Small machine builders automate clean-room jobs such as carrying lenses, vials or wafer cassettes between stations. They need an axis that they can bolt down and run, without belt dust or grease reaching the room. We want to sell them one from our catalogue: a belt-driven linear axis, mounted level, with a covered body and a suction connection. It reports home and both ends of travel to the cabinet at 24 V.

Customers already run our standard 400 W servo, and the axis takes it: 60 mm square, 120.5 mm long, pilot 50, four screws on a 70 mm circle, shaft 14 x 30. It gives 1.27 N m (3.81 peak) at 3,000 rpm, and its shaft bears 245 N sideways continuously. The machine bed ends 60 mm short of the axis's drive end.

This is a middle-priced product: cost matters, but after cleanliness. We have machining, sheet-metal and assembly shops, and regular suppliers of castings, mouldings, profiles, gears, transmission parts, surface treatment and electrical parts.

| Need | Target or limit |
|---|---|
| Volume | 400 a year |
| Stroke | 1,300 mm |
| Payload | 40 kg, centred, its centre of mass up to 100 mm above the carriage |
| Speed | 2 m/s |
| Continuous thrust | 180 N |
| Controlled stop, full load and speed | within 200 mm |
| Overall length, width | 1,850 mm, 185 mm |
| Height above bed | 110 mm, nothing above the carriage's top |
| Depth below bed, past its end, without cables | 65 mm |
| Mass | 20 kg |
| Payload fixing | four M5 on a 90 mm square, two 5 H7 dowel holes |
| Bed fixing | M8, rows 70 mm apart, 200 mm pitch |
| Suction | 10 mm tube, 30 to 90 l/min |
| Cleanliness | ISO 14644-1 class 5 with suction on |
| Guide greasing | without opening the axis |

The designer's answer:

**What 40 kg at 2 m/s asks for**

Stopping within 200 mm from 2 m/s means 2² / (2 x 0.2) = 10 m/s². With about 1.3 kg of carriage, that takes 41.3 x 10 = 413 N. The motor reaches 2 m/s at 3,000 rpm if the carriage moves 40 mm a turn. At that lead it gives 1.27 x 2π / 0.040 x 0.9 = 180 N continuously and 539 N at its peak, taking 10% for losses. So 40 mm a turn meets speed and stopping together, and thrust only if the losses stay within that guess, with nothing to spare on speed or continuous thrust.

**Finding 40 mm a turn within 185 mm of width**

A pulley straight on the motor would need eight 5 mm teeth. Its pitch radius would be 6.4 mm, less than the motor shaft's own 7 mm. An 18-tooth pulley is practical but moves 90 mm a turn, which leaves only 80 N. A reducer in line with the drive shaft fixes the ratio but not the width: the motor alone would reach 32 + 120.5 = 152.5 mm from the centreline, and with 51 mm of body on the other side that is 203.5 mm.

I therefore hang the motor under the drive head, past the end of the bed, and fold the drive back with a short belt. Sixteen teeth drive 36, and 90 x 16 / 36 = 40 mm. Shafts 86 mm apart suit a stock 305 mm belt. The motor reaches 88.5 mm to one side and the transmission cover 78 mm to the other.

**Two belts, two tensions**

The main belt is AT5 polyurethane with steel cords, 20 mm wide. I set it to 550 N a strand, just above the 539 N peak thrust, so that a short strand does not go slack when the carriage works near the drive end. Each pulley then sees up to 2 x 550 + 539 = 1,640 N. The drive shaft is C45 on two 6001 bearings.

The short belt pulls 3.81 / 0.0127 = 300 N at the peak and may pull 360. Its tension is limited by the motor: 120 N a strand puts 2 x 120 x cos 10.7° = 236 N on a shaft that bears 245. But the slack strand goes loose at peak torque, and the shaft then carries about 300 N for a moment. Keeping it taut takes 150 N a strand, or 295 N on the shaft at rest. Before release, the motor's supplier must allow that, or the motor pulley needs an outer bearing. Both need testing.

**Closing a slot that the carriage must pass**

Bellows seal well, but they fold up at both ends. Even folded to an eighth, 1,300 mm needs about 160 mm at each end, which takes the axis to about 1,885 mm, over the limit. They also pump air at every stroke.

A 0.1 mm stainless strip on magnetic tapes takes no length. The carriage lifts it 12 mm over a middle roller and lays it down again with two end rollers. At a 60 mm radius it is bent to 200,000 x 0.1 / (2 x 60) = 167 MPa, well under the 700 MPa of hard-rolled strip. Each pass bends it both ways, so fatigue governs: by rule of thumb it bears 0.4 x 700 = 280 MPa, and its life is to be tested. It is clamped at the drive end and slides at the other, so that warmth cannot draw it taut. Rubber cords seal the side covers. Suction enters at the idler end, and a 6 mm passage carries it into the transmission.

**One rail, with the belt above it**

Braking at 13 m/s² puts 40 x 13 = 520 N at the payload's centre, 121 mm above the belt. Over blocks 70 mm apart that is 900 N, plus 200 N of weight: 1.1 kN on a block rated at 10.3 kN. One central 20 mm rail is enough. Two rails would resist roll better, but both would have to be set parallel over 1.48 m, and the brief's load is centred.

Both belt runs lie above the rail. The lower one returns through a 23 mm wide channel under the carriage, and the upper one is clamped to the carriage over eight teeth at each end.

**Tension at the far end, from outside**

The idler turns in a fork that slides in the end block. Two screws through the end cap draw it back, with 3 mm in hand, and a third jams it. The short belt has a jack screw under the transmission cover.

**Running out of travel**

The carriage meets urethane bumpers 10 mm before the stroke and 20 mm after it. They squeeze 6 mm before metal meets metal. By estimate a pair stops the full load from 0.7 m/s: ½ x 41.3 x 0.7² = 10 J, or about 3.4 kN at the end of a straight-line squeeze. A crash at 2 m/s is not cushioned. The limit sensors switch only 1.75 and 3.75 mm before the bumpers, so they guard homing at 100 mm/s, and the drive's software limits guard fast moves. Longer bumpers would lengthen the body, but 1,850 - 1,639 = 211 mm is still free. Before release, the end stops must be made to absorb a full-load crash at 2 m/s, ½ x 41.3 x 2² = 83 J plus the motor's push, without putting more than its rated 10.3 kN on a ball block or overloading the rail's screws, and be tested at it, because a fault near an end could otherwise throw the load off the carriage. The block allows (10.3 - 0.2) x 70 / 145 = 4.9 kN at the payload, or 122 m/s². The stop must therefore yield at least 2² / (2 x 122) = 16.4 mm at a perfectly even force, and over twice that if its force climbs in a straight line. Which kind of stop does this, and how much body it takes at each end, has still to be worked out. The model does not have these end stops yet; it still has the bumpers that stop the full load only from 0.7 m/s.

**Making 400 a year**

- **Profiles:** base, side covers, sensor rail and carriage are 6063 extrusions. Their long grooves and channels come from the die. The long pieces then need little more than seats and holes; the carriage is also milled to its steps and pockets.
- **Blocks:** end blocks, housing and caps are milled from 6061 plate, because a casting tool would be spread over few parts and the bores need machining anyway.
- **Pulleys:** turned from toothed aluminium bar.
- **Sheet parts:** laser-cut.
- **Carriage cover:** moulded in ABS, with draft and with notches that lean 3° so that the mould halves shut cleanly.

Rail, blocks, bearings, belts, sensors and elbow are bought.

**Leads, assembly and service**

No cable moves. Three slotted sensors sit in a side rail, and a flag on the carriage passes through them. Their leads run inside the rail to one M8 socket. Motor leads go straight down to the cabinet, and the base has its own earth screw.

Rail, blocks and carriage go on first, then the drive head, idler and main belt, then the motor and short belt. Side covers, strip and carriage cover close the body, and the sensors come last. With the carriage at home, the grease nipples face two plugged ports in the base. Changing the short belt is slower: the motor's slots are too short to lift it over the flange, so the driven pulley must come off its shaft.

**Check against the brief**

- **Volume:** the processes suit 400 a year. Price: not costed.
- **Stroke:** met, 1,300 mm, with 1,330 mm between bumpers.
- **Payload:** met on the guide at 1.1 kN a block in a controlled stop. A bumper stop from 0.7 m/s puts about 3.3 x 145 / 70 + 0.2 = 7 kN on one block, still under its 10.3 kN. The other is pulled up with 6.6 kN, but one M5 rail screw in A2-70 yields at about 14.2 x 450 = 6.4 kN; how the screws share the pull must be worked out. Off-centre loads need their own check, because one rail takes all the roll.
- **Speed:** met, 2 m/s at rated motor speed.
- **Thrust:** 180 N calculated; the losses are to be tested.
- **Stop:** 2² / (2 x 12.8) = 156 mm of braking by calculation, with the belts and pulleys counted in. That leaves 44 mm, or 22 ms at full speed, for the drive to react; to be tested.
- **Crash into an end at 2 m/s:** missed. The brief doesn't name it, but safety needs it before release.
- **Motor shaft:** 236 N at rest, met only if the belt's tension is set within 4%. The 300 N peak, and the 295 N at rest that keeps the belt taut, are to be agreed with the motor's supplier, or the motor pulley needs an outer bearing.
- **Length and width:** met, 1,639 and 166.5 mm; the new end stops may lengthen the body by 211 mm at most.
- **Height and depth:** met, 98 mm above the bed, with the payload pads highest, and 58.5 mm below.
- **Mass:** estimated at 15 to 17 kg, to be weighed.
- **Payload, bed and motor fixings:** met, with four M5 on a 90 mm square and two 5 mm dowel holes, to be reamed H7; M8 in rows 70 mm apart at 200 mm pitch; and pilot 50, four screws on a 70 mm circle and a 14 mm bore for the motor.
- **End of the bed:** the motor's plugs clear it by 55 mm if the 60 mm is counted from the end of the body, as I took it. Counted from the outside of the drive head, they would overlap the bed by 18 mm. Moving the head out would not help, as the bed's end is counted from it: the bed would have to end more than 78 mm short, or the drive be laid out anew. The buyer has yet to say which.
- **Suction connection:** met, G1/4 elbow for 10 mm tube. Flow: to be tested.
- **Class 5:** to be tested.
- **Greasing:** met, at home position.
- **Position signals:** met, three 24 V sensors.

design.py (build123d, millimetres) builds the pieces and their assembly, and ends with product, the parts list, where each made piece names the folder of its shop programs. Its other words: bodies: what moves as one, the first standing still; joins: how the copies of a body hold; joints: a tree, each at 0 in the pose drawn; stops: copies that meet at the end of a range; couples: gears, screws, belts and cables; cables: drawn only; order: each copy with the way it comes from, and how far; show: about six seconds of the product at work; stands: false if it is held, hung or bolted down; mounted: what a wall, door or bench holds; bends: pressed aside as the other moves; in_place: wound, tied or threaded where it sits; carries: the load of its use; yearly: how many are made in a year; spec: the ratings, loads, sizes and flows of such a product; drives: what moves each axis; tools: tool points with their payload. Part 1 of 3:

FILE: design.py
"""Cleanroom belt-driven linear axis: 1300 mm stroke, 400 W servo slung under the drive head.

x runs along the travel from the drive end of the body. Heights count from the underside of the base,
which is bolted to a machine bed that stands clear of the floor.
"""
import math

from build123d import *


# Fasteners, fits and allowances
PITCH = {3: 0.5, 4: 0.7, 5: 0.8, 6: 1, 8: 1.25}
CLEAR = {3: 3.4, 4: 4.5, 5: 5.5}
COUNTERBORE = {4: (8, 4.5), 5: (9.5, 5.5)}  # diameter and depth for ISO 4762 heads
SINK_D, SINK_HEAD = 5.6, 5.5  # countersink for ISO 7046 M3, and the head in it
WASHER_D = 9  # for M4
DOWEL_D, DOWEL_TIGHT, DOWEL_L, DOWEL_HOLE = 4, 3.98, 10, 5.5
DOWEL_SLOT = (6, 4.04)  # length and width, for the second dowel of a pair
REAM_STOCK, REAM_SHORT = 0.2, 1  # the drill before a reamer is this much smaller, and goes this much deeper
LEAD_IN, SMALL_LEAD_IN = 0.5, 0.3
EDGE_BREAK = 0.4  # on the cut edges of pieces that are too long to tumble
SLIP, PRESS = 0.02, 0.04  # clearance of a pilot or hub; interference of a flange on its pulley
LIP_W, LIP_H = 0.4, 0.3  # the rim that is staked over each flange
RING_FIT, SPACER_PLAY = 0.01, 0.1  # fit of an inner ring on its journal; clearance of a spacer on its shaft
STOCK = 0.5  # left on an extrusion where it is milled
DIE_R = 0.5  # corner radius of the extrusions
SHEET_T = 2  # small brackets; all sheet is bent at a radius of one thickness

# Body
STROKE = 1300
BODY_L, BODY_W, BODY_R = STROKE + 226, 102, 6
BODY_H = 83
SIDE = BODY_W / 2
BLOCK_T, CAP_T, CAP_CHAMFER = 13, 5, 0.8
BLOCK_Z = 0.5  # end blocks and caps stand clear of the machine bed
CARRIAGE_X = 100
OVERTRAVEL = (10, 20)  # from the ends of the stroke to the bumpers
SQUEEZE = 6  # of the bumpers, until the carriage's lugs meet the end blocks; nothing else touches before

# Base
BASE_L = BODY_L - 2 * BLOCK_T
FLOOR_Z, SEAT_Z, SHOULDER_Z, SHOULDER_W = 11, 12, 15, 4
RELIEF_Y, RELIEF_Z = 26, 0.8
CELL_Y, CELL_Z, CELL_W, CELL_H = 18.5, 6, 19, 5.5
LAP_Z, WALL_Z = 44, 57  # the side cover laps the wall between these
WALL_INSIDE = [(43.5, WALL_Z), (43.5, 36), (40, 33), (40, 25), (47, 20), (47, 15), (40, FLOOR_Z)]
T_SLOT_Z, T_SLOT_MOUTH, T_SLOT_LIP, T_SLOT_W, T_SLOT_DEEP = 38, 4.2, 1, 7.4, 3.5
SLOT_NUT = (12, 6.8, 3, 1)  # length, width, thickness, corner
PACKING_D, PACKING_Z, GROOVE_W, GROOVE_DEEP = 2, 53.5, 2.7, 1.5
MOUNT_HOLES = [(BASE_L / 2 + 200 * k, y) for k in range(-3, 4) for y in (-35, 35)]  # M8, rows 70 apart
END_SCREWS = [(y, z) for y in (-44.5, 44.5) for z in (6.5, 29)]
END_DOWELS = [(-35, 6), (35, 6)]
END_THREAD = 15

# Side covers and sealing strip
SKIRT_T, SKIRT_GAP, ROOF_T, END_GAP = 2.5, 0.5, 3.5, 0.3
LAP_Y, ROOF_Z = SIDE - SKIRT_T, BODY_H - ROOF_T
RECESS_Y = 36.5
SLOT_Y, RIM_Z = 29.5, 81.5
TAPE_W, TAPE_T, TAPE_Y = 5.5, 1, 32.75
STRIP_W, STRIP_T, STRIP_Z = 71, 0.1, RIM_Z + TAPE_T
STRIP_R = 60  # the strip's own curve over and under the rollers
STRIP_FLOAT = 1  # it slides this far either way under the idler end's clamp, so that warmth never draws it taut
BOSS_D, BOSS_H, BOSS_SLOT = 8, 0.3, 8.5  # that clamp stands on two bosses, which lie in slots of the strip
ROOF_SCREW_X, ROOF_SCREW_Y = 6.5, 40
SKIRT_SCREWS = [BODY_L / 2 + 360 * k for k in range(-2, 3)]
SKIRT_SCREW_Z = 48.5
CLAMP_L, CLAMP_W, CLAMP_T, CLAMP_R, CLAMP_SCREW_Y = 11, 72, 1.5, 1, 20

# Guide: low-profile size 20 rail with two ball blocks
RAIL_W, RAIL_H, RAIL_WAIST, RAIL_PITCH, RAIL_END, RAIL_HOLES = 20, 15.5, 15, 60, 21.5, 25
RAIL_HOLE, RAIL_HEAD, RAIL_SINK = 6, 9.5, 8.5
RAIL_X, RAIL_L = 13.5, RAIL_PITCH * (RAIL_HOLES - 1) + 2 * RAIL_END
RAIL_SCREWS = [RAIL_X + RAIL_END + RAIL_PITCH * k for k in range(RAIL_HOLES)]
GUIDE_H, GUIDE_GAP, GUIDE_W, GUIDE_L, GUIDE_STEEL = 28, 6, 42, 69.1, 48.1
GUIDE_HOLES, GUIDE_THREAD, GUIDE_X = 32, 7, 35
FOOT_EDGES, SEAT_EDGES = [(-SIDE, 0), (SIDE, 0)], [(-RAIL_W / 2, SHOULDER_Z), (RAIL_W / 2 + SHOULDER_W, SEAT_Z)]  # milled along the base, and broken

# Greasing: a nipple in the side of each ball block faces a plugged port in the base when the carriage is at home
NIPPLE_D, NIPPLE_L, NIPPLE_HEX, NIPPLE_H, NIPPLE_BORE = 6, 6, 7, 3, 2  # DIN 3405 A
NIPPLE_X, NIPPLE_Y, NIPPLE_Z = (GUIDE_L + GUIDE_STEEL) / 4, (1 - GUIDE_W) / 2, 15.5  # on the block
GREASE_PLUG_D, GREASE_PLUG_PITCH, GREASE_PLUG_L = 8, 1, 8  # DIN 906
GREASE_PORTS = [(CARRIAGE_X + s * GUIDE_X + NIPPLE_X, SEAT_Z + NIPPLE_Z) for s in (-1, 1)]
GREASE_PORT_L = SIDE - WALL_INSIDE[2][0]

# Belts and pulleys; a tooth is (half its root, half its shoulder, depth of the shoulder, depth of the crown)
AT5 = {"pitch": 5, "land": 0.61, "back": 0.89, "tooth": (1.81, 1.25, 1.2, 1.2), "width": 20}
HTD5 = {"pitch": 5, "land": 0.57, "back": 1.17, "tooth": (1.8, 1.44, 0.97, 2.06), "width": 20}  # may pull 360 N; the motor's peak pulls 300
TOOTH_PLAY = 0.06
MAIN_TEETH, IDLER_TEETH, DRIVEN_TEETH, MOTOR_TEETH = 18, 22, 36, 16
TRANSFER_CENTRES = 86  # takes the stock belt of 61 teeth
LEAD = MAIN_TEETH * AT5["pitch"] * MOTOR_TEETH / DRIVEN_TEETH  # 40 mm a motor turn
MAIN_R, IDLER_R = [teeth * AT5["pitch"] / (2 * math.pi) for teeth in (MAIN_TEETH, IDLER_TEETH)]
SHAFT_X, SHAFT_Z, IDLER_X = -40, 63, 1497.5
IDLER_Z = SHAFT_Z + MAIN_R - IDLER_R  # the upper run, which the carriage grips, lies level
MOTOR_Z = SHAFT_Z - TRANSFER_CENTRES
MAIN_FACE, FLANGE_T, MAIN_FLANGE_D, MAIN_SPIGOT_D, IDLER_FLANGE_D, IDLER_SPIGOT_D = 21, 1.5, 31, 23, 37, 30
MAIN_HALF = MAIN_FACE / 2 + FLANGE_T
PULLEY_GAP = 1  # beside each flange
TRANSFER_Y, TRANSFER_FACE = 49, 21
DRIVEN_HUB_D, DRIVEN_HUB_L = 28, 6.5
MOTOR_FLANGE_D, MOTOR_SPIGOT_D, MOTOR_SLEEVE_D, MOTOR_SLEEVE_L = 30, 18, 19, 10.5
MOTOR_HUB_D, MOTOR_HUB_L, HUB_SLIT, HUB_SCREW_X, HUB_SEAT = 36, 10, 1.5, 13.25, 4.5
MOTOR_TURN = 90 + 180 / MOTOR_TEETH  # of the motor's key from the top, with the teeth in mesh

# Carriage
COVER_L, COVER_R, PAD_L, PAD_W, PAD_HOLES, PAD_DOWEL_D = 152, 5, 102, 10, 90, 5
PAD_Z, PAD_THREAD, PAD_DOWEL_DEEP = 98, 9, 4.5
# its inside
FOOT_Z = SEAT_Z + GUIDE_H
FOOT_LIP, FOOT_RELIEF, FOOT_T, BORED_SEAT_Z = 2.5, 2, 4.5, 59.5
CHANNEL_Y, CHANNEL_Z = 11.5, 52.5
TRUNK_X, TRUNK_Y, TRUNK_Z, LUG_Z = 57, 38, 77.5, 61
NECK_Y, WING_Z = SLOT_Y - 1, BODY_H + 1
CHEEK_X, CHEEK_Y, CHEEK_Z, CHEEK_END_Z = 71, 48.2, 95.5, 94.5
RIDGE_Z, BRIDGE_STEPS = 91.5, [(15, 88.5), (30, 86.5), (40, TRUNK_Z)]  # where the bridge steps down under the strip, and to what height
TROUGH_Y, TROUGH_Z = 19.5, 71
VENT_D, VENT_Y, VENT_Z, CORE_W, CORE_H, CORE_Z = 10, 31, 69, 18, 12, 61.5
BAY_X, BAY_Y, BAY_R = 45.5, 24.5, 5.5
WELL_X, WELL_Z, WELL_R = 6.5, 82.5, 3
FOOT_SCREWS = [(s * (GUIDE_X + GUIDE_HOLES / 2), t * GUIDE_HOLES / 2) for s in (-1, 1) for t in (-1, 1)]
TRUNK_SCREWS = [(s * (GUIDE_X - GUIDE_HOLES / 2), t * GUIDE_HOLES / 2) for s in (-1, 1) for t in (-1, 1)]
GRIP_TEETH, GRIP_W, GRIP_T, GRIP_X, GRIP_PLATE_T = 8, 38, 5.7, 25, 4.5
GRIP_L = GRIP_TEETH * AT5["pitch"]
GRIP_GROOVE, GRIP_DEEP, GRIP_FLANK = 2.6, 1.25, 30
GRIP_HOLES = [(x, y) for x in (-15, 15) for y in (-14.5, 14.5)]
GRIP_SCREWS = [(s * GRIP_X + x, y) for s in (-1, 1) for x, y in GRIP_HOLES]
GRIP_PLATE_Z, GRIP_PLATE_R, GRIP_THREAD = TROUGH_Z + GRIP_T, 2, 12
GRIP_CHANNEL_W, GRIP_CHANNEL_DEEP = 21, 1.4  # squeezes the belt's back by 0.1
ROLLER_D, ROLLER_L, ROLLER_BORE, ROLLER_X, LIFT_Z = 11, 70, 5, 66, 89
ROLLER_PIN_D, ROLLER_PIN_HEAD, ROLLER_PIN_SINK, ROLLER_PIN_Y = 4, (5, 1.2), 5.5, 47
ROLLER_PIN_SLOT, ROLLER_PIN_RELIEF = (1, 0.8), (3, 1.5)  # width and depth; diameter and length
ROLLER_FIT, ROLLER_PLAY, ROLLER_RISE = 0.07, 0.2, 0.5  # a bearing in the acetal; at each end; of the end rollers over the lying strip
ROLLER_AXES = [(0, LIFT_Z), *[(s * ROLLER_X, STRIP_Z + STRIP_T + ROLLER_RISE + ROLLER_D / 2) for s in (-1, 1)]]
LANDING_X = ROLLER_X + math.sqrt(ROLLER_RISE * (2 * STRIP_R - ROLLER_D - ROLLER_RISE))  # where the strip lies on its magnets again
COVER_TOP_T, COVER_WALL, COVER_DRAFT, COVER_PLAY, COVER_SCREW_X, COVER_SCREW_Z = 2, 2.4, 1, 0.4, 57, 89.5
COVER_EDGE_R, COVER_ROOT_R, PAD_NOTCH_R = 2.5, 1, 0.8
SHUT_OFF = 3  # lean of the notches for the pads, along which the mould's halves shut on each other
COVER_RELIEF, COVER_NOTCH = (88, 1.2, 1), (9, 2.5, 2)  # in its end walls, over a strip clamp and over each of its screws: width, height, corner

# Drive head
HOUSING_L, HOUSING_Y, HOUSING_R, NOTCH_Y = 68, 32, 10, 35
HOUSING_X = (-CAP_T - HOUSING_L - SHAFT_X, -CAP_T - SHAFT_X)  # from the drive shaft
HOUSING_Z = (29, STRIP_Z)
SPLIT_Y = HOUSING_R - HOUSING_Y  # the bearing cover carries the rounded edge
LID_GAP = 0.5  # the bearing cover stands clear of the end block, so that its spigot alone locates it
# its inside
NOTCH_Z, NOTCH_R = 26, 4
CHAMBER_D, CHAMBER_Y = 34, MAIN_HALF + PULLEY_GAP
WINDOW_W, WINDOW_R = 25, 4.5
HOUSING_SCREWS = [(y, z) for y in (-17.5, 17.5) for z in (43, 67.5)]
HOUSING_DOWELS = [(-17.5, 51.5), (17.5, 51.5)]
LID_SCREWS = [(x, z) for x in (-26, 26) for z in (35, 60)]
PLATE_SCREWS = [(x, z) for x in (-24, 24) for z in (35, 77)]
PLATE_DOWEL = (0, 36.5)
HOUSING_THREAD = 10
CASE_VENT, CASE_VENT_D = (22, 56), 6  # the suction reaches the transmission through plate and housing
CAP_SCREWS = [(y, z) for y in (-43, 43) for z in (18, 60)]
CAP_THREAD, ROOF_THREAD, CLAMP_THREAD, SMALL_THREAD = 8.5, 8, 8, 7.5
BLOCK_PLAY, TONGUE_PLAY, BLOCK_R = 0.3, 0.5, 3
BUMPER_D, BUMPER_STUD, BUMPER_Y, BUMPER_Z, BUMPER_THREAD = 12, 7, 31, 52.5, 8.5
BUMPER_L = CHEEK_X - TRUNK_X + SQUEEZE  # 20; a pair stops the full load from about 0.7 m/s
SHAFT_BEARING, IDLER_BEARING, ROLLER_BEARING = (12, 28, 8, 17.1), (10, 26, 8, 15.1), (3, 7, 3, 4.3)  # bore, outside, width, inner ring
SHAFT_D, BEARING_D, BEARING_W = SHAFT_BEARING[:3]
FRONT_BEARING_Y, REAR_BEARING_Y = 21, -CHAMBER_Y - BEARING_W
PULLEY_SEAT_D, COLLAR_D, SHOULDER_BORE, PILOT_D, PILOT_DEEP, LID_RELIEF = 14, 17, 22, 33, 3, 2
END_FLOAT, STACK_PLAY = 0.2, 0.1  # of the drive shaft's bearings; of the spacer and the bearing cap
CIRCLIP_Y, CIRCLIP_T, CIRCLIP_GROOVE, CIRCLIP_SLOT = TRANSFER_Y + TRANSFER_FACE, 1, 11.5, 1.1  # DIN 471
SHAFT_END_Y = CIRCLIP_Y + 3.5
DRIVE_KEY, DRIVEN_KEY, MOTOR_KEY = (5, 16, 3, 2.3, 0.3), (4, 16, 2.5, 1.8, 0.2), (5, 10, 3, 2.3, 0.3)  # DIN 6885: width, length, depth in the shaft and in the hub, chamfer
DRIVEN_KEY_Y = 52

# Transmission
CASE_W, CASE_L, CASE_DEEP, CASE_T, CASE_GAP = 67, 155, 46, 2, 0.2
CASE_TOP = SHAFT_Z + CASE_W / 2
BED_Z = CASE_L - CASE_TOP  # the transmission hangs this far below the machine bed
CASE_SCREW_Y = 36.5
CASE_SCREWS = [(-1, CASE_TOP - 27), (-1, CASE_TOP - CASE_L + 27), (1, CASE_TOP - CASE_L + 27), (1, -14)]  # side and height
PLATE_T, PLATE_PLAY, MOTOR_SLIDE, MOTOR_WAY, MOTOR_RECESS = 10, 0.1, 2.5, 39, 6.5  # the cover's three lower threads run out into the recess
CASE_PLAY, GASKET_W, GASKET_T, REBATE, BEAD = 0.3, 3, 2, 1.05, 2  # the foam is squeezed by a third; BEAD is the sealant in the corners
PLATE_W, PLATE_L = [size - 2 * (CASE_T + CASE_PLAY) for size in (CASE_W, CASE_L)]
PLATE_MIDDLE_Z, PLATE_FACE_Y = CASE_TOP - CASE_L / 2, HOUSING_Y + PLATE_T
MOTOR_PLATE_W, MOTOR_PLATE_T, MOTOR_PLATE_R = 61, 6, 4
SLIDE_PINS, SLIDE_PIN_L, SLIDE_DEEP = [(25, -12), (25, 12)], 8, 2.5  # guide the motor plate; across and up from the motor's axis
JACK_X, JACK_Z, JACK_SCREW_L = 17.5, MOTOR_Z + 40, 16  # a driver reaches it from above, past the driven pulley's hub
JACK_HEAD, JACK_FOOT, JACK_FIT = 10, 8, 0.02

# Servo motor, 60 frame: shaft 14 x 30, pilot 50, four holes on a circle of 70
MOTOR_W, MOTOR_L, MOTOR_FLANGE, MOTOR_CORNER, MOTOR_CHAMFER, FLUTE_R, FLUTE_EDGE = 60, 120.5, 7, 2.5, 1, 4.5, 1.5
MOTOR_SHAFT_D, MOTOR_SHAFT_L, MOTOR_PILOT, MOTOR_PCD = 14, 30, 50, 70
MOTOR_KEYWAY = (6.5, 29)  # from the flange face
MOTOR_BOLTS = [(s * MOTOR_PCD / 8 ** 0.5, t * MOTOR_PCD / 8 ** 0.5) for s in (-1, 1) for t in (-1, 1)]
PLUG_W, PLUG_CHAMFER = 30, 1.5
POWER_PLUG = [(0, 65), (14.5, 65), (14.5, 82), (6.5, 90), (0, 90)]  # proud of the frame, behind the flange face
ENCODER_PLUG = [(0, 100.5), (6, 100.5), (14, 112.5), (6, 120.5), (0, 120.5)]
POWER_AT, ENCODER_AT = 76, 111

# Idler
CARRIER_W, CARRIER_H, CARRIER_NOSE, CARRIER_THROAT, CARRIER_BACK, CARRIER_CHAMFER, CARRIER_R = 46, 23, 9, 21.5, 25.5, 3.5, 5.5
CARRIER_PLAY, CARRIER_GAP = 0.1, 2 * CHAMBER_Y + 0.2
CARRIER_ARM_Y = 18
IDLER_BORE, IDLER_COLLAR_D, IDLER_PIN_HOLE = 23, 13.5, 8
IDLER_FIT = 0.015  # N7, for outer rings that turn
CARRIER_WAY_R = CARRIER_CHAMFER  # the chamfers clear the window's round corners
IDLER_RELIEF_H, IDLER_RELIEF_DEEP = 32, 3
HORN_Y, HORN_Z = 38, (46, 75)
HORN_X = BODY_L - (CARRIAGE_X + STROKE + OVERTRAVEL[1] + TRUNK_X + BUMPER_L)  # from the end of the body
TENSION_THREAD, TENSION_SINK, LOCK_SCREW_L = 16, 2.5, 8

# Suction elbow, G1/4 for 10 mm tube
ELBOW_Y, ELBOW_HEX, ELBOW_HEX_H, ELBOW_BODY, ELBOW_RING, ELBOW_AXIS = -39, 21, 6.5, 21, 11.5, 25
ELBOW_NECK, ELBOW_SOCKET, ELBOW_SOCKET_AT, ELBOW_COLLAR, ELBOW_REACH, ELBOW_NUB = 13, 19.5, (14, 29), 16, 32.5, (6, 7.5)
ELBOW_Z, PORT_D, PORT_PITCH, PORT_L, PORT_BORE, PORT_RELIEF, TUBE_D = 41, 13.16, 1.337, 7, 9, (14, 3), 10

# Sensor rail and sensors
TRACK_W, TRACK_WALL, TRACK_MOUTH, TRACK_ACCESS = 18, 2, 10.4, 6
TRACK_Y = SIDE + TRACK_W / 2
TRACK_Z, LEDGE_Z = (23, 43), 39.5
TRACK_SCREWS = [25, BODY_L / 2, BODY_L - 25]
SENSOR_W, SENSOR_TAB, SENSOR_POSTS, SENSOR_BODY, SENSOR_PLUG, SENSOR_SLOT, SENSOR_HOLES = 13.6, 7.5, 6.5, 8.5, 6.5, 5, 7
SENSOR_TAB_T, SENSOR_BODY_H, SENSOR_H = 3, 6.2, 15.5
PAIR_X, FAR_X = 95, 1413
SENSORS = [(PAIR_X, -1), (PAIR_X, 1), (FAR_X, 1)]  # near limit, home, far limit: end of the tab, and the way to the plug
SENSOR_NUT, SENSOR_SADDLE = (14, 13.4, 3, 1), (22, 13.4, 2, 1)  # length, width, thickness, corner
SENSOR_Z, SENSOR_EDGE = LEDGE_Z + SENSOR_SADDLE[2], 3.5
FLAG_W = 15
FLAG_FOOT_W, FLAG_Z, FLAG_FOOT_Z, FLAG_SCREW_X, FLAG_SCREW_Z = 24, (50, 81), (84, 95), 7, 89.5
GROMMET_HOLE, GROMMET_WALL, GROMMET_LIP = (20, 10), 1, 1.5  # oval, so that the sensors' plugs pass through
SOCKET_X, SOCKET_Y, SOCKET_Z, SOCKET_D, SOCKET_TAIL, SOCKET_CUPS = 65, 62, 11.5, 10, 10, 3
EARTH_X, EARTH_THREAD, TERMINAL_L, TERMINAL_T, TERMINAL_BARREL = 125, 8.5, 16, 0.8, 4.5
SOCKET_HOLE, SUPPLY_PLUG_L, SOCKET_NUT_T, SLEEVE_L = SOCKET_D + 0.2, 36, 2.5, 13
SERRATED_D, SERRATED_T = 8, 0.5  # DIN 6798 for M4
BRACKET_L, BRACKET_H, BRACKET_SCREWS, BRACKET_SCREW_Z = 26, 19, (-21, -9), 8

PX, NX, PY, NY, PZ, NZ = (1, 0, 0), (-1, 0, 0), (0, 1, 0), (0, -1, 0), (0, 0, 1), (0, 0, -1)
UP, DOWN = (Align.CENTER, Align.CENTER, Align.MIN), (Align.CENTER, Align.CENTER, Align.MAX)
CUT = Mode.SUBTRACT


# ---------------------------------------------------------------- features that many pieces share

def facing(normal, points):
    """Places on a face that looks along the normal: holes go in there, and screws sit there."""
    return [Plane(point, z_dir=normal).location for point in points]


def across(y):
    """The plane at y, drawn in x and z. It looks toward -y."""
    return Plane.XZ.offset(-y)


def span(u0, u1, v0, v1, r=0, mode=Mode.ADD):
    """A rectangle between two pairs of sizes."""
    with Locations(((u0 + u1) / 2, (v0 + v1) / 2)):
        if r:
            RectangleRounded(abs(u1 - u0), abs(v1 - v0), r, mode=mode)
        else:
            Rectangle(abs(u1 - u0), abs(v1 - v0), mode=mode)


def outline(points, mode=Mode.ADD):
    with BuildLine() as line:
        Polyline(*points, close=True)
    make_face(line.edges(), mode=mode)


def mirrored(half):
    return half + [(-u, v) for u, v in reversed(half)]


def turned(profile):
    """A piece turned about z from its half section of (radius, z)."""
    with BuildPart() as piece:
        with BuildSketch(Plane.XZ):
            outline(profile)
        revolve(axis=Axis.Z)
    return piece.part


def ring_profile(bore, outside, length, edge=0.0):
    a, b = bore / 2, outside / 2
    if not edge:
        return [(a, 0), (b, 0), (b, length), (a, length)]
    return [(a + edge, 0), (b - edge, 0), (b, edge), (b, length - edge), (b - edge, length), (a + edge, length), (a, length - edge), (a, edge)]


def drill_depth(d, thread):
    return thread + 3 * PITCH[d]


def hole(d, depth):
    Cylinder(d / 2, depth, align=DOWN, mode=CUT)


def tapped(d, thread):
    hole(d, thread)
    hole(d - PITCH[d], drill_depth(d, thread))


def lead_in(d, size=LEAD_IN):
    Cone(d / 2 - size, d / 2 + size, 2 * size, align=DOWN, mode=CUT)


def seat(d, depth, size=LEAD_IN):
    hole(d, depth)
    lead_in(d, size)


def pilot(d):
    return round(d - REAM_STOCK, 1)


def reamed(d, depth):
    seat(d, depth, SMALL_LEAD_IN)
    hole(pilot(d), depth + REAM_SHORT)


def dowel_seats(normal, x, dowels):
    """A reamed hole locates the piece. The second dowel only keeps it from turning, and lies in a slot that points at the first."""
    first, second = [Plane((x, y, z), x_dir=PY, z_dir=normal) for y, z in dowels]
    with Locations(first.location):
        reamed(DOWEL_D, DOWEL_HOLE)
    with BuildSketch(second) as slot:
        SlotOverall(*DOWEL_SLOT)
    extrude(slot.sketch, amount=-DOWEL_HOLE, mode=CUT)
    with BuildSketch(second.offset(-SMALL_LEAD_IN)) as mouth:
        SlotOverall(*DOWEL_SLOT)
    extrude(mouth.sketch, amount=SMALL_LEAD_IN, taper=-45, mode=CUT)


def counterbored(d, through):
    hole(CLEAR[d], through)
    hole(*COUNTERBORE[d])


def countersunk(through):
    hole(CLEAR[3], through)
    lead_in(CLEAR[3], (SINK_D - CLEAR[3]) / 2)


def keyway(bore, key):
    with BuildSketch() as way:
        span(0, bore / 2 + key[3], -key[0] / 2, key[0] / 2)
    extrude(way.sketch, amount=100, both=True, mode=CUT)


def bent_strip(points, thickness=SHEET_T):
    """The section of a bent sheet, from the corners of its middle line."""
    with BuildSketch() as section:
        with BuildLine():
            FilletPolyline(*points, radius=1.5 * thickness)
        trace(line_width=thickness)
    return section.sketch


# ---------------------------------------------------------------- base, covers and strip

def base_section():
    """The extrusion, with stock on its feet and on the rail seat."""
    pad = RAIL_W / 2 + SHOULDER_W
    with BuildSketch() as section:
        outline(mirrored([(RELIEF_Y, RELIEF_Z), (RELIEF_Y + RELIEF_Z + STOCK, -STOCK), (SIDE, -STOCK), (SIDE, LAP_Z), (LAP_Y, LAP_Z), (LAP_Y, WALL_Z),
                          *WALL_INSIDE, (pad, FLOOR_Z), (pad, SEAT_Z + STOCK)]))
        span(-pad, STOCK - RAIL_W / 2, FLOOR_Z, SHOULDER_Z)
        for s in (-1, 1):
            span(s * SIDE, s * (SIDE - T_SLOT_LIP), T_SLOT_Z - T_SLOT_MOUTH / 2, T_SLOT_Z + T_SLOT_MOUTH / 2, mode=CUT)
            span(s * (SIDE - T_SLOT_LIP), s * (SIDE - T_SLOT_LIP - T_SLOT_DEEP), T_SLOT_Z - T_SLOT_W / 2, T_SLOT_Z + T_SLOT_W / 2, mode=CUT)
            span(s * LAP_Y, s * (LAP_Y - GROOVE_DEEP), PACKING_Z - GROOVE_W / 2, PACKING_Z + GROOVE_W / 2, mode=CUT)
        fillet(section.vertices(), DIE_R)
        with Locations((-CELL_Y, CELL_Z), (CELL_Y, CELL_Z)):
            RectangleRounded(CELL_W, CELL_H, 2, mode=CUT)
    return section.sketch


def make_base():
    with BuildPart() as base:
        extrude(Plane.YZ * base_section(), amount=BASE_L, dir=PX)
        with BuildSketch(Plane.YZ):  # milled feet, rail seat and shoulder
            span(-BODY_W, BODY_W, -1, 0)
            span(-RAIL_W / 2, RAIL_W, SEAT_Z, SHOULDER_Z + 1)
        extrude(amount=BASE_L, mode=CUT)
        chamfer([e for e in base.edges().filter_by(Axis.X) if (round(e.center().Y, 3), round(e.center().Z, 3)) in FOOT_EDGES + SEAT_EDGES], EDGE_BREAK)
        with Locations(*[(x - BLOCK_T, 0, SEAT_Z) for x in RAIL_SCREWS]):
            hole(5, SEAT_Z)
        with Locations(*[(x, y, FLOOR_Z) for x, y in MOUNT_HOLES]):
            hole(8, FLOOR_Z)
        for x, normal in ((0, NX), (BASE_L, PX)):
            with Locations(*facing(normal, [(x, y, z) for y, z in END_SCREWS])):
                tapped(5, END_THREAD)
            with Locations(*facing(normal, [(x, y, z) for y, z in END_DOWELS])):
                seat(DOWEL_TIGHT, DOWEL_HOLE + REAM_SHORT, SMALL_LEAD_IN)
        for s in (-1, 1):
            with Locations(*facing((0, s, 0), [(x - BLOCK_T, s * LAP_Y, SKIRT_SCREW_Z) for x in SKIRT_SCREWS])):
                hole(3, LAP_Y - WALL_INSIDE[0][0])
        with Locations(*facing(PY, [(SOCKET_X - BLOCK_T + x, SIDE, BRACKET_SCREW_Z) for x in BRACKET_SCREWS])):
            tapped(3, SMALL_THREAD)
        with Locations(*facing(PY, [(EARTH_X - BLOCK_T, SIDE, BRACKET_SCREW_Z)])):
            tapped(4, EARTH_THREAD)
        with Locations(*facing(NY, [(x - BLOCK_T, -SIDE, z) for x, z in GREASE_PORTS])):
            hole(GREASE_PLUG_D, GREASE_PORT_L)
    return base.part


def side_cover_section():
    with BuildSketch() as section:
        outline([(LAP_Y, LAP_Z + SKIRT_GAP), (SIDE, LAP_Z + SKIRT_GAP), (SIDE, BODY_H), (RECESS_Y, BODY_H), (RECESS_Y, RIM_Z), (SLOT_Y, RIM_Z), (SLOT_Y, ROOF_Z), (LAP_Y, ROOF_Z)])
        for corners, radius in (([(SIDE, BODY_H)], BODY_R), ([(LAP_Y, ROOF_Z)], SKIRT_T)):
            fillet([v for v in section.vertices() if (round(v.X, 3), round(v.Y, 3)) in corners], radius)
        fillet([v for v in section.vertices() if v.X <= RECESS_Y + 0.01 or v.Y < WALL_Z], DIE_R)
    return section.sketch


def make_side_cover():
    """Drilled alike from both ends, so that it serves on either side."""
    with BuildPart() as cover:
        extrude(Plane.YZ.offset(END_GAP) * side_cover_section(), amount=BODY_L - 2 * END_GAP, dir=PX)
        with Locations(*[(x, ROOF_SCREW_Y, BODY_H) for x in (ROOF_SCREW_X, BODY_L - ROOF_SCREW_X)]):
            hole(CLEAR[3], ROOF_T)
        with Locations(*facing(PY, [(x, SIDE, SKIRT_SCREW_Z) for x in SKIRT_SCREWS])):
            countersunk(SKIRT_T)
    return cover.part


def strip_hump():
    """Slope of the strip between the rollers in radians, and the length of that straight."""
    rise, radii = LIFT_Z + ROLLER_D / 2 - STRIP_Z, 2 * STRIP_R + STRIP_T
    straight = math.sqrt(LANDING_X ** 2 + (radii - rise) ** 2 - radii ** 2)
    return math.atan2(radii, straight) - math.atan2(radii - rise, LANDING_X), straight


def make_sealing_strip():
    """Flat when free. Drawn as the carriage's rollers hold it, about the middle of the carriage."""
    slope, _ = strip_hump()
    crown, ends = LIFT_Z + ROLLER_D / 2 - STRIP_Z, (-CARRIAGE_X, BODY_L - CARRIAGE_X - STRIP_FLOAT)

    def face_line(lift):
        low, high = STRIP_R + STRIP_T - lift, STRIP_R + lift
        foot = (LANDING_X - low * math.sin(slope), lift + low * (1 - math.cos(slope)))
        top = (high * math.sin(slope), crown + lift - high * (1 - math.cos(slope)))
        ThreePointArc((-top[0], top[1]), (0, crown + lift), top)
        for s, end in zip((-1, 1), ends):
            Line((s * top[0], top[1]), (s * foot[0], foot[1]))
            RadiusArc((s * foot[0], foot[1]), (s * LANDING_X, lift), -s * low)
            Line((s * LANDING_X, lift), (end, lift))

    with BuildPart() as strip:
        with BuildSketch(Plane.XZ):
            with BuildLine():
                face_line(0)
                face_line(STRIP_T)
                for end in ends:
                    Line((end, 0), (end, STRIP_T))
            make_face()
        extrude(amount=STRIP_W / 2, both=True)
        with BuildSketch():
            for y in (-CLAMP_SCREW_Y, CLAMP_SCREW_Y):
                with Locations((ends[0] + CLAMP_L / 2, y)):
                    Circle(CLEAR[4] / 2)
                with Locations((ends[1], y)):  # open slots: this end floats
                    SlotCenterToCenter(CLAMP_L, BOSS_SLOT)
        extrude(amount=STRIP_T, mode=CUT)
    return strip.part


def make_strip_clamp():
    with BuildPart() as clamp:
        with BuildSketch():
            RectangleRounded(CLAMP_L, CLAMP_W, CLAMP_R)
            with Locations((0, -CLAMP_SCREW_Y), (0, CLAMP_SCREW_Y)):
                Circle(CLEAR[4] / 2, mode=CUT)
        extrude(amount=CLAMP_T)
    return clamp.part


# ---------------------------------------------------------------- end blocks and caps: x = 0 is the end of the body, +x points inward

def end_block(boss=0.0):
    """What both end blocks share: the body's section, and the fixings for base, cap, side covers and strip. boss: under the strip clamp."""
    wide = LAP_Y - BLOCK_PLAY
    with BuildPart() as block:
        with BuildSketch(Plane.YZ) as section:
            outline(mirrored([(SIDE, BLOCK_Z), (SIDE, LAP_Z), (wide, LAP_Z), (wide, ROOF_Z), (SLOT_Y - TONGUE_PLAY, ROOF_Z), (SLOT_Y - TONGUE_PLAY, STRIP_Z)]))
            fillet([v for v in section.vertices() if abs(v.X) > RECESS_Y and v.Y > WALL_Z], BLOCK_R)
        extrude(amount=BLOCK_T)
        with Locations(*facing(NX, [(0, y, z) for y, z in END_SCREWS])):
            counterbored(5, BLOCK_T)
        with Locations(*facing(NX, [(0, y, z) for y, z in CAP_SCREWS])):
            tapped(3, CAP_THREAD)
        dowel_seats(PX, BLOCK_T, END_DOWELS)
        with Locations(*[(ROOF_SCREW_X, s * ROOF_SCREW_Y, ROOF_Z) for s in (-1, 1)]):
            tapped(3, ROOF_THREAD)
        with Locations(*[(CLAMP_L / 2, s * CLAMP_SCREW_Y, STRIP_Z + boss) for s in (-1, 1)]):
            if boss:
                Cylinder(BOSS_D / 2, boss, align=DOWN)
            tapped(4, CLAMP_THREAD)
    return block.part


def belt_window():
    span(-WINDOW_W / 2, WINDOW_W / 2, SHAFT_Z - CHAMBER_D / 2, SHAFT_Z + CHAMBER_D / 2, WINDOW_R)


def make_drive_end_block():
    with BuildPart() as block:
        add(end_block())
        with BuildSketch(Plane.YZ) as neck:  # reaches through the end cap to the pulley housing
            span(-HOUSING_Y, HOUSING_Y, *HOUSING_Z)
            fillet(neck.vertices().group_by(Axis.Y)[-1], HOUSING_R)
        extrude(amount=-CAP_T)
        with BuildSketch(Plane.YZ):
            belt_window()
        extrude(amount=BLOCK_T, both=True, mode=CUT)
        with Locations(*facing(PX, [(BLOCK_T, y, z) for y, z in HOUSING_SCREWS])):
            counterbored(4, BLOCK_T + CAP_T)
        dowel_seats(NX, -CAP_T, HOUSING_DOWELS)
        with Locations(*facing(PX, [(BLOCK_T, s * BUMPER_Y, BUMPER_Z) for s in (-1, 1)])):
            tapped(4, BUMPER_THREAD)
    return block.part


def make_idler_end_block():
    """The idler carrier slides in a window between two horns, which carry the bumpers and stop the carriage's lugs."""
    wide, high = (CARRIER_W + CARRIER_PLAY) / 2, (CARRIER_H + CARRIER_PLAY) / 2
    with BuildPart() as block:
        add(end_block(BOSS_H))
        with BuildSketch(Plane.YZ.offset(BLOCK_T)):
            for s in (-1, 1):
                span(s * wide, s * HORN_Y, *HORN_Z)
        extrude(amount=HORN_X - BLOCK_T)
        with BuildSketch(Plane.YZ):
            span(-wide, wide, IDLER_Z - high, IDLER_Z + high, CARRIER_WAY_R)
        extrude(amount=BLOCK_T, mode=CUT)
        with BuildSketch(Plane.YZ.offset(BLOCK_T)):  # room for the idler's flanges when it is drawn right back
            with Locations((0, IDLER_Z)):
                RectangleRounded(CARRIER_GAP, IDLER_RELIEF_H, WINDOW_R)
        extrude(amount=-IDLER_RELIEF_DEEP, mode=CUT)
        with Locations(*facing(PX, [(HORN_X, s * BUMPER_Y, BUMPER_Z) for s in (-1, 1)])):
            tapped(4, BUMPER_THREAD)
        with Locations(*facing(NX, [(0, -ELBOW_Y, ELBOW_Z)])):  # suction passage
            hole(PORT_BORE, BLOCK_T)
            hole(*PORT_RELIEF)
    return block.part


def end_cap():
    with BuildPart() as cap:
        with BuildSketch(Plane.YZ) as face:
            span(-SIDE, SIDE, BLOCK_Z, BODY_H)
            fillet(face.vertices().group_by(Axis.Y)[-1], BODY_R)
        extrude(amount=-CAP_T)
        chamfer(cap.faces().sort_by(Axis.X)[0].edges(), CAP_CHAMFER)
        with Locations(*facing(NX, [(-CAP_T, y, z) for y, z in CAP_SCREWS])):
            countersunk(CAP_T)
    return cap.part


def make_drive_end_cap():
    with BuildPart() as cap:
        add(end_cap())
        with BuildSketch(Plane.YZ):
            span(-NOTCH_Y, NOTCH_Y, NOTCH_Z, 2 * BODY_H, NOTCH_R)
        extrude(amount=-CAP_T, mode=CUT)
    return cap.part


def make_idler_end_cap():
    """The main belt is tensioned from outside: two screws draw the idler carrier back, and the lock screw between them jams it."""
    with BuildPart() as cap:
        add(end_cap())
        with Locations(*facing(NX, [(-CAP_T, s * CARRIER_ARM_Y, IDLER_Z) for s in (-1, 1)])):
            hole(CLEAR[4], CAP_T)
            hole(COUNTERBORE[4][0], TENSION_SINK)
        with Locations(*facing(NX, [(-CAP_T, 0, IDLER_Z)])):
            hole(5, CAP_T)
        with Locations(*facing(NX, [(-CAP_T, -ELBOW_Y, ELBOW_Z)])):  # G1/4 port
            hole(PORT_D, CAP_T)
    return cap.part


# ---------------------------------------------------------------- drive head: x = 0 is the drive shaft

def make_pulley_housing():
    with BuildPart() as housing:
        with BuildSketch(across(HOUSING_Y)):
            span(*HOUSING_X, *HOUSING_Z)
        extrude(amount=HOUSING_Y - SPLIT_Y)
        with Locations(*facing(NY, [(0, SPLIT_Y, SHAFT_Z)])):
            seat(CHAMBER_D, CHAMBER_Y - SPLIT_Y)
        with Locations(*facing(NY, [(0, CHAMBER_Y, SHAFT_Z)]), *facing(PY, [(0, HOUSING_Y, SHAFT_Z)])):
            seat(BEARING_D, HOUSING_Y - CHAMBER_Y)
        with BuildSketch(Plane.YZ):
            belt_window()
        extrude(amount=HOUSING_X[1], mode=CUT)
        with Locations(*facing(PX, [(HOUSING_X[1], y, z) for y, z in HOUSING_SCREWS]), *facing(NY, [(x, SPLIT_Y, z) for x, z in LID_SCREWS])):
            tapped(4, HOUSING_THREAD)
        with Locations(*facing(PY, [(x, HOUSING_Y, z) for x, z in PLATE_SCREWS])):
            tapped(5, HOUSING_THREAD)
        with Locations(*facing(PX, [(HOUSING_X[1], y, z) for y, z in HOUSING_DOWELS]), *facing(PY, [(PLATE_DOWEL[0], HOUSING_Y, PLATE_DOWEL[1])])):
            reamed(DOWEL_TIGHT, DOWEL_HOLE)
        with Locations(*facing(PY, [(CASE_VENT[0], HOUSING_Y, CASE_VENT[1])])):
            hole(CASE_VENT_D, HOUSING_Y)
    return housing.part


def make_bearing_cover():
    with BuildPart() as cover:
        with BuildSketch(Plane.YZ.offset(HOUSING_X[0])):
            span(-HOUSING_Y, SPLIT_Y, HOUSING_Z[0], HOUSING_Z[1] - HOUSING_R)
            with Locations((SPLIT_Y, HOUSING_Z[1] - HOUSING_R)):
                Circle(HOUSING_R)
            span(-HOUSING_Y, SPLIT_Y, *HOUSING_Z, mode=Mode.INTERSECT)
        extrude(amount=HOUSING_L - LID_GAP)
        with Locations(*facing(PY, [(0, SPLIT_Y, SHAFT_Z)])):  # spigot in the pulley chamber
            Cylinder((CHAMBER_D - SLIP) / 2, -CHAMBER_Y - SPLIT_Y, align=UP)
        chamfer(cover.faces().sort_by(Axis.Y)[-1].edges(), LEAD_IN)
        with Locations(*facing(PY, [(0, -CHAMBER_Y, SHAFT_Z)])):
            seat(BEARING_D, BEARING_W)
            hole(SHOULDER_BORE, BEARING_W + LID_RELIEF)
        with Locations(*facing(NY, [(x, -HOUSING_Y, z) for x, z in LID_SCREWS])):
            counterbored(4, HOUSING_R)
    return cover.part


BEARING_CAP_Y = FRONT_BEARING_Y + BEARING_W + END_FLOAT
BEARING_CAP_L = HOUSING_Y + PILOT_DEEP - STACK_PLAY - BEARING_CAP_Y
SHAFT_SPACER_L = TRANSFER_Y - DRIVEN_HUB_L - STACK_PLAY - FRONT_BEARING_Y - BEARING_W


def bearing_cap_profile():
    nose, collar, e = (BEARING_D - SLIP) / 2, (PILOT_D - SLIP) / 2, LEAD_IN
    return [(SHOULDER_BORE / 2, 0), (nose - e, 0), (nose, e), (nose, HOUSING_Y - BEARING_CAP_Y), (collar, HOUSING_Y - BEARING_CAP_Y), (collar, BEARING_CAP_L - e),
            (collar - e, BEARING_CAP_L), (SHOULDER_BORE / 2, BEARING_CAP_L)]


def make_bearing_cap():
    """Its nose stops the front bearing's outer ring; its collar pilots the transmission plate, which traps it."""
    return turned(bearing_cap_profile())


def shaft_profile(stock=0.0):
    """stock: left on the journals for grinding."""
    journal, hub, collar, tip, e = (SHAFT_D + RING_FIT) / 2 + stock, (PULLEY_SEAT_D - SLIP) / 2, COLLAR_D / 2, (SHAFT_D - SLIP) / 2, LEAD_IN
    step = FRONT_BEARING_Y + BEARING_W + 1
    return [(0, REAR_BEARING_Y), (journal - stock - e, REAR_BEARING_Y), (journal, REAR_BEARING_Y + stock + e), (journal, e - CHAMBER_Y), (hub - e, e - CHAMBER_Y), (hub, 2 * e - CHAMBER_Y),
            (hub, MAIN_HALF), (collar, MAIN_HALF), (collar, FRONT_BEARING_Y), (journal, FRONT_BEARING_Y), (journal, step), (tip, step + e),
            (tip, SHAFT_END_Y - e), (tip - e, SHAFT_END_Y), (0, SHAFT_END_Y)]


def make_drive_shaft():
    with BuildPart() as shaft:
        add(turned(shaft_profile()))
        with BuildSketch(Plane.XY.offset(CIRCLIP_Y)):
            Circle(SHAFT_D)
            Circle(CIRCLIP_GROOVE / 2, mode=CUT)
        extrude(amount=CIRCLIP_SLOT, mode=CUT)
        for d, key, z in ((PULLEY_SEAT_D, DRIVE_KEY, 0), (SHAFT_D, DRIVEN_KEY, DRIVEN_KEY_Y)):
            with BuildSketch(Plane.YZ.offset(d / 2 - key[2])):
                with Locations((0, z)):
                    SlotOverall(key[1], key[0], rotation=90)
            extrude(amount=key[2], mode=CUT)
    return shaft.part


def make_shaft_spacer():
    return turned(ring_profile(SHAFT_D + SPACER_PLAY, COLLAR_D, SHAFT_SPACER_L, SMALL_LEAD_IN))


def make_transmission_plate():
    """The motor's pilot and screws slide in slots, and the jack screw pushes them down to tighten the transfer belt."""
    with BuildPart() as plate:
        with BuildSketch(across(PLATE_FACE_Y)):
            with Locations((0, PLATE_MIDDLE_Z)):
                Rectangle(PLATE_W, PLATE_L)
            with Locations((0, SHAFT_Z)):
                Circle(SHOULDER_BORE / 2, mode=CUT)
            with Locations(CASE_VENT):
                Circle(CASE_VENT_D / 2, mode=CUT)
            with Locations((0, MOTOR_Z)):
                SlotCenterToCenter(2 * MOTOR_SLIDE, MOTOR_WAY, rotation=90, mode=CUT)
                with Locations(*MOTOR_BOLTS):
                    SlotCenterToCenter(2 * MOTOR_SLIDE, CLEAR[5], rotation=90, mode=CUT)
        extrude(amount=PLATE_T)
        with BuildSketch(across(PLATE_FACE_Y)):  # rebate for the gasket
            with Locations((0, PLATE_MIDDLE_Z)):
                Rectangle(CASE_W, CASE_L)
                Rectangle(PLATE_W - 2 * REBATE, PLATE_L - 2 * REBATE, mode=CUT)
        extrude(amount=GASKET_W, mode=CUT)
        with BuildSketch(across(PLATE_FACE_Y)):  # grooves for the motor plate's pins
            with Locations(*[(x, MOTOR_Z + z) for x, z in SLIDE_PINS]):
                SlotCenterToCenter(2 * MOTOR_SLIDE, DOWEL_D + PLATE_PLAY, rotation=90)
        extrude(amount=SLIDE_DEEP, mode=CUT)
        with BuildSketch(across(HOUSING_Y)):
            with Locations((0, MOTOR_Z)):
                SlotCenterToCenter(2 * MOTOR_SLIDE, MOTOR_PILOT + PLATE_PLAY, rotation=90)
        extrude(amount=-MOTOR_RECESS, mode=CUT)
        chamfer([e for e in plate.faces().sort_by(Axis.Y)[0].inner_wires().sort_by(SortBy.LENGTH)[-1].edges()], LEAD_IN)
        with Locations(*facing(NY, [(0, HOUSING_Y, SHAFT_Z)])):
            seat(PILOT_D, PILOT_DEEP)
        with Locations(*facing(NY, [(PLATE_DOWEL[0], HOUSING_Y, PLATE_DOWEL[1])])):
            seat(DOWEL_D, PLATE_T, SMALL_LEAD_IN)
        with Locations(*facing(PY, [(x, PLATE_FACE_Y, z) for x, z in PLATE_SCREWS])):
            counterbored(5, PLATE_T)
        with Locations(*facing(PY, [(JACK_X, PLATE_FACE_Y, JACK_Z)])):
            seat(JACK_FOOT, PLATE_T, SMALL_LEAD_IN)
        for s, z in CASE_SCREWS:
            with Locations(*facing((s, 0, 0), [(s * PLATE_W / 2, CASE_SCREW_Y, z)])):
                tapped(3, SMALL_THREAD)
    return plate.part


def make_motor_plate():
    """The nut for all four motor screws; it slides with the motor. +x is up: it is open below, where a key reaches the hub screw."""
    with BuildPart() as plate:
        with BuildSketch():
            RectangleRounded(MOTOR_PLATE_W, MOTOR_PLATE_W, MOTOR_PLATE_R)
            with Locations((-MOTOR_PLATE_W / 2, 0)):
                SlotCenterToCenter(MOTOR_PLATE_W, MOTOR_WAY, mode=CUT)
            with Locations(*MOTOR_BOLTS):
                Circle(5 / 2, mode=CUT)
        extrude(amount=MOTOR_PLATE_T)
        with Locations(*[(up, side, MOTOR_PLATE_T) for side, up in SLIDE_PINS]):
            seat(DOWEL_TIGHT, MOTOR_PLATE_T, SMALL_LEAD_IN)
    return plate.part


def jack_post_profile():
    """From its foot; z = 0 is the underside of the head."""
    foot, head, tip, e = (JACK_FOOT + JACK_FIT) / 2, JACK_HEAD / 2, LEAD_IN - PLATE_T, LEAD_IN
    return [(0, tip), (foot - e, tip), (foot, tip + e), (foot, 0), (head, 0), (head, MOTOR_PLATE_T), (0, MOTOR_PLATE_T)]


def make_jack_post():
    """Pressed into the transmission plate; the jack screw runs across its head and bears on the motor plate's upper edge."""
    with BuildPart() as post:
        add(turned(jack_post_profile()))
        with Locations(*facing(PX, [(JACK_HEAD / 2, 0, MOTOR_PLATE_T / 2)])):
            hole(3, JACK_HEAD)
    return post.part


def make_transmission_cover():
    """A folded tray, open toward +z; x runs along it. The long walls close over the ends of the short ones."""
    fold = 2 * CASE_T
    with BuildPart() as cover:
        for plane, width, length, wall in ((Plane.YZ, CASE_W, CASE_L, CASE_L), (Plane.XZ, CASE_L, CASE_W, CASE_W - 2 * (CASE_T + CASE_GAP))):
            half = (width - CASE_T) / 2
            section = bent_strip([(-half, CASE_DEEP), (-half, CASE_T / 2), (half, CASE_T / 2), (half, CASE_DEEP)], CASE_T)
            extrude(plane * section, amount=length / 2 - fold, both=True)
            with BuildSketch(plane):
                for s in (-1, 1):
                    span(s * width / 2, s * (width / 2 - CASE_T), fold, CASE_DEEP)
            extrude(amount=wall / 2, both=True)
        for s, z in CASE_SCREWS:
            with Locations(*facing((0, -s, 0), [(z - PLATE_MIDDLE_Z, -s * CASE_W / 2, HOUSING_Y + CASE_DEEP - CASE_SCREW_Y)])):
                countersunk(CASE_T)
    return cover.part

def make_corner_seal():
    """Sealant in the two open corners at the cover's +x end and along the fold between them, struck off flush outside."""
    x, y, fold = CASE_L / 2 - CASE_T, CASE_W / 2 - CASE_T, 2 * CASE_T
    with BuildPart() as bead:
        Box(CASE_L, CASE_W, CASE_DEEP - PLATE_T, align=UP)
        fillet(bead.faces().sort_by(Axis.Z)[0].edges(), fold)
        with BuildSketch() as corners:
            for s in (-1, 1):
                span(x - BEAD, CASE_L, s * (y - BEAD), s * y)
        with BuildSketch(Plane.XZ) as floor:
            span(x - fold, CASE_L, 0, fold + BEAD)
        add(extrude(corners.sketch, amount=CASE_DEEP, mode=Mode.PRIVATE) + extrude(floor.sketch, amount=CASE_W, both=True, mode=Mode.PRIVATE), mode=Mode.INTERSECT)
        add(make_transmission_cover(), mode=CUT)
    return bead.part


def make_gasket():
    """Foam tape round the transmission plate, drawn at its free thickness."""
    with BuildPart() as foam:
        with BuildSketch():
            Rectangle(PLATE_L + 2 * (GASKET_T - REBATE), PLATE_W + 2 * (GASKET_T - REBATE))
            Rectangle(PLATE_L - 2 * REBATE, PLATE_W - 2 * REBATE, mode=CUT)
        extrude(amount=GASKET_W)
    return foam.part


# ---------------------------------------------------------------- pulleys and belts

def toothed_wire(form, count, at, play=0.0):
    """Teeth along a pitch line; at(s, h) is the point s along it and h outside it."""
    root, shoulder, low, crown = [size + play for size in form["tooth"]]
    edges = []
    for k in range(count):
        s, land = k * form["pitch"], -form["land"]
        a, b, c, d = at(s - root, land), at(s - shoulder, land - low), at(s + shoulder, land - low), at(s + root, land)
        tip = Edge.make_three_point_arc(b, at(s, land - crown), c) if crown > low else Edge.make_line(b, c)
        edges += [Edge.make_line(a, b), tip, Edge.make_line(c, d), Edge.make_line(d, at(s + form["pitch"] - root, land))]
    return Wire(edges)


def pulley_section(form, teeth):
    """Drawn toothed bar, with a groove on +x."""
    r = teeth * form["pitch"] / (2 * math.pi)
    return Face(toothed_wire(form, teeth, lambda s, h: ((r + h) * math.cos(s / r), (r + h) * math.sin(s / r)), TOOTH_PLAY))


def belt(form, teeth_1, teeth_2, centres):
    """A loop round a pulley at the origin and another at x = centres."""
    r1, r2 = [n * form["pitch"] / (2 * math.pi) for n in (teeth_1, teeth_2)]
    lean = math.asin((r1 - r2) / centres)
    wrap, run = r1 * (math.pi / 2 + lean), centres * math.cos(lean)
    length = 2 * (wrap + run + r2 * (math.pi / 2 - lean))
    count = round(length / form["pitch"])

    def at(s, h):
        s = s * length / (count * form["pitch"]) % length
        side, s = (1, s) if s <= length / 2 else (-1, length - s)
        if s < wrap:
            return -(r1 + h) * math.cos(s / r1), side * (r1 + h) * math.sin(s / r1)
        if s < wrap + run:
            return (r1 + h) * math.sin(lean) + (s - wrap) * math.cos(lean), side * ((r1 + h) * math.cos(lean) - (s - wrap) * math.sin(lean))
        turn = (length / 2 - s) / r2
        return centres + (r2 + h) * math.cos(turn), side * (r2 + h) * math.sin(turn)

    back_1, back_2 = r1 + form["back"], r2 + form["back"]
    a, b = (back_1 * math.sin(lean), back_1 * math.cos(lean)), (centres + back_2 * math.sin(lean), back_2 * math.cos(lean))
    with BuildPart() as loop:
        with BuildLine() as back:
            Line(a, b)
            ThreePointArc(b, (centres + back_2, 0), (b[0], -b[1]))
            Line((b[0], -b[1]), (a[0], -a[1]))
            ThreePointArc((a[0], -a[1]), (-back_1, 0), a)
        extrude(Pos(0, 0, -form["width"] / 2) * Face(back.wire(), [toothed_wire(form, count, at)]), amount=form["width"], dir=PZ)
    return loop.part


def make_main_belt():
    """Cut from the roll, with an end under each clamp on the carriage; drawn closed between them"""
    return belt(AT5, MAIN_TEETH, IDLER_TEETH, math.hypot(IDLER_X - SHAFT_X, IDLER_Z - SHAFT_Z))


def make_transfer_belt():
    """Set to 120 N a strand, which keeps the motor's shaft under the 245 N that it may bear all the time."""
    return belt(HTD5, DRIVEN_TEETH, MOTOR_TEETH, TRANSFER_CENTRES)


def spigot(d, z0, z1, staked=False):
    """Profile of a seat from its shoulder at z0 to its end at z1. A ring punch stakes its rim over the flange."""
    r, way = d / 2, math.copysign(1, z1 - z0)
    if not staked:
        return [(r, z0), (r, z1 - way * SMALL_LEAD_IN), (r - SMALL_LEAD_IN, z1)]
    return [(r, z0), (r, z1), (r + LIP_W, z1), (r + LIP_W, z1 + way * LIP_H), (r - LIP_W, z1 + way * LIP_H), (r - 2 * LIP_W, z1 - 2 * way * LIP_H), (r - 4 * LIP_W, z1)]


def pulley(form, teeth, face, profile):
    with BuildPart() as wheel:
        add(turned(profile))
        with BuildSketch(Plane.XY.offset(face[0])):
            add(pulley_section(form, teeth))
            Circle(max(r for r, _ in profile) - 1, mode=CUT)
        extrude(amount=face[1] - face[0])
    return wheel.part


def main_spigots(bore, staked=False):
    d = bore + PRESS
    return [*spigot(d, -MAIN_FACE / 2, -MAIN_HALF, staked)[::-1], *spigot(d, MAIN_FACE / 2, MAIN_HALF, staked)]


def make_drive_pulley(staked=True):
    """A set screw, sunk under a groove, bears on the key and takes up its play."""
    r, e = PULLEY_SEAT_D / 2, SMALL_LEAD_IN
    profile = [(r, e - CHAMBER_Y), (r + e, -CHAMBER_Y), (COLLAR_D / 2, -CHAMBER_Y), (COLLAR_D / 2, -MAIN_HALF), *main_spigots(MAIN_SPIGOT_D, staked), (r + LEAD_IN, MAIN_HALF), (r, MAIN_HALF - LEAD_IN)]
    with BuildPart() as wheel:
        add(pulley(AT5, MAIN_TEETH, (-MAIN_FACE / 2, MAIN_FACE / 2), profile))
        keyway(PULLEY_SEAT_D, DRIVE_KEY)
        with Locations(*facing(PX, [(MAIN_R, 0, 0)])):
            hole(3, MAIN_R)
    return wheel.part


def idler_seat():
    r, floor = (IDLER_BEARING[1] - IDLER_FIT) / 2, MAIN_HALF - IDLER_BEARING[2]
    return [(r + SMALL_LEAD_IN, MAIN_HALF), (r, MAIN_HALF - SMALL_LEAD_IN), (r, floor), (IDLER_BORE / 2, floor)]


def make_idler_pulley(staked=True):
    return pulley(AT5, IDLER_TEETH, (-MAIN_FACE / 2, MAIN_FACE / 2), [*main_spigots(IDLER_SPIGOT_D, staked), *idler_seat(), *[(r, -z) for r, z in reversed(idler_seat())]])


def flange_profile(bore, outside):
    """Its face toward the belt is at z = 0, and flares at the rim."""
    return [(bore / 2, 0), (outside / 2 - 1.5, 0), (outside / 2, 0.5), (outside / 2, FLANGE_T), (bore / 2, FLANGE_T)]


def make_pulley_flange():
    return turned(flange_profile(MAIN_SPIGOT_D, MAIN_FLANGE_D))


def make_idler_flange():
    return turned(flange_profile(IDLER_SPIGOT_D, IDLER_FLANGE_D))


def make_driven_pulley():
    r, hub, e = SHAFT_D / 2, DRIVEN_HUB_D / 2, LEAD_IN
    profile = [(r, e - DRIVEN_HUB_L), (r + e, -DRIVEN_HUB_L), (hub - e, -DRIVEN_HUB_L), (hub, e - DRIVEN_HUB_L), (hub, TRANSFER_FACE), (r + SMALL_LEAD_IN, TRANSFER_FACE), (r, TRANSFER_FACE - SMALL_LEAD_IN)]
    with BuildPart() as wheel:
        add(pulley(HTD5, DRIVEN_TEETH, (0, TRANSFER_FACE), profile))
        keyway(SHAFT_D, DRIVEN_KEY)
        with Locations(*facing(PX, [(hub, 0, -DRIVEN_HUB_L / 2)])):
            hole(4, hub)
    return wheel.part


def make_motor_pulley(staked=True):
    """A slot parts its sleeve into two jaws, which the hub clamps to the shaft. The motor's key lies in that slot, and its end stops the pulley."""
    r, e, end = MOTOR_SHAFT_D / 2, SMALL_LEAD_IN, TRANSFER_FACE + FLANGE_T
    profile = [(r, e - MOTOR_SLEEVE_L), (r + e, -MOTOR_SLEEVE_L), *spigot(MOTOR_SLEEVE_D - SLIP, 0, -MOTOR_SLEEVE_L)[::-1],
               *spigot(MOTOR_SPIGOT_D + PRESS, TRANSFER_FACE, end, staked), (r + e, end), (r, end - e)]
    with BuildPart() as wheel:
        add(pulley(HTD5, MOTOR_TEETH, (0, TRANSFER_FACE), profile))
        with Locations((0, 0, -MOTOR_SLEEVE_L)):
            Box(MOTOR_HUB_D, *MOTOR_KEY[:2], align=UP, mode=CUT)
    return wheel.part


def make_motor_pulley_hub():
    """A clamp collar, slit on +x; it is also the belt's inner flange."""
    r = MOTOR_HUB_D / 2
    with BuildPart() as hub:
        add(turned(ring_profile(MOTOR_SLEEVE_D, MOTOR_HUB_D, MOTOR_HUB_L, SMALL_LEAD_IN)))
        with BuildSketch():
            span(0, r, -HUB_SLIT / 2, HUB_SLIT / 2)
        extrude(amount=MOTOR_HUB_L, mode=CUT)
        with Locations(*facing(PY, [(HUB_SCREW_X, r, MOTOR_HUB_L / 2)])):
            hole(4, MOTOR_HUB_D)
            hole(CLEAR[4], r)
        with BuildSketch(across(HUB_SEAT)):  # seat for the screw's head, open to the rim
            with Locations((r, MOTOR_HUB_L / 2)):
                SlotCenterToCenter(2 * (r - HUB_SCREW_X), COUNTERBORE[4][0])
        extrude(amount=-r, mode=CUT)
    return hub.part


def make_motor_pulley_flange():
    return turned(flange_profile(MOTOR_SPIGOT_D, MOTOR_FLANGE_D))
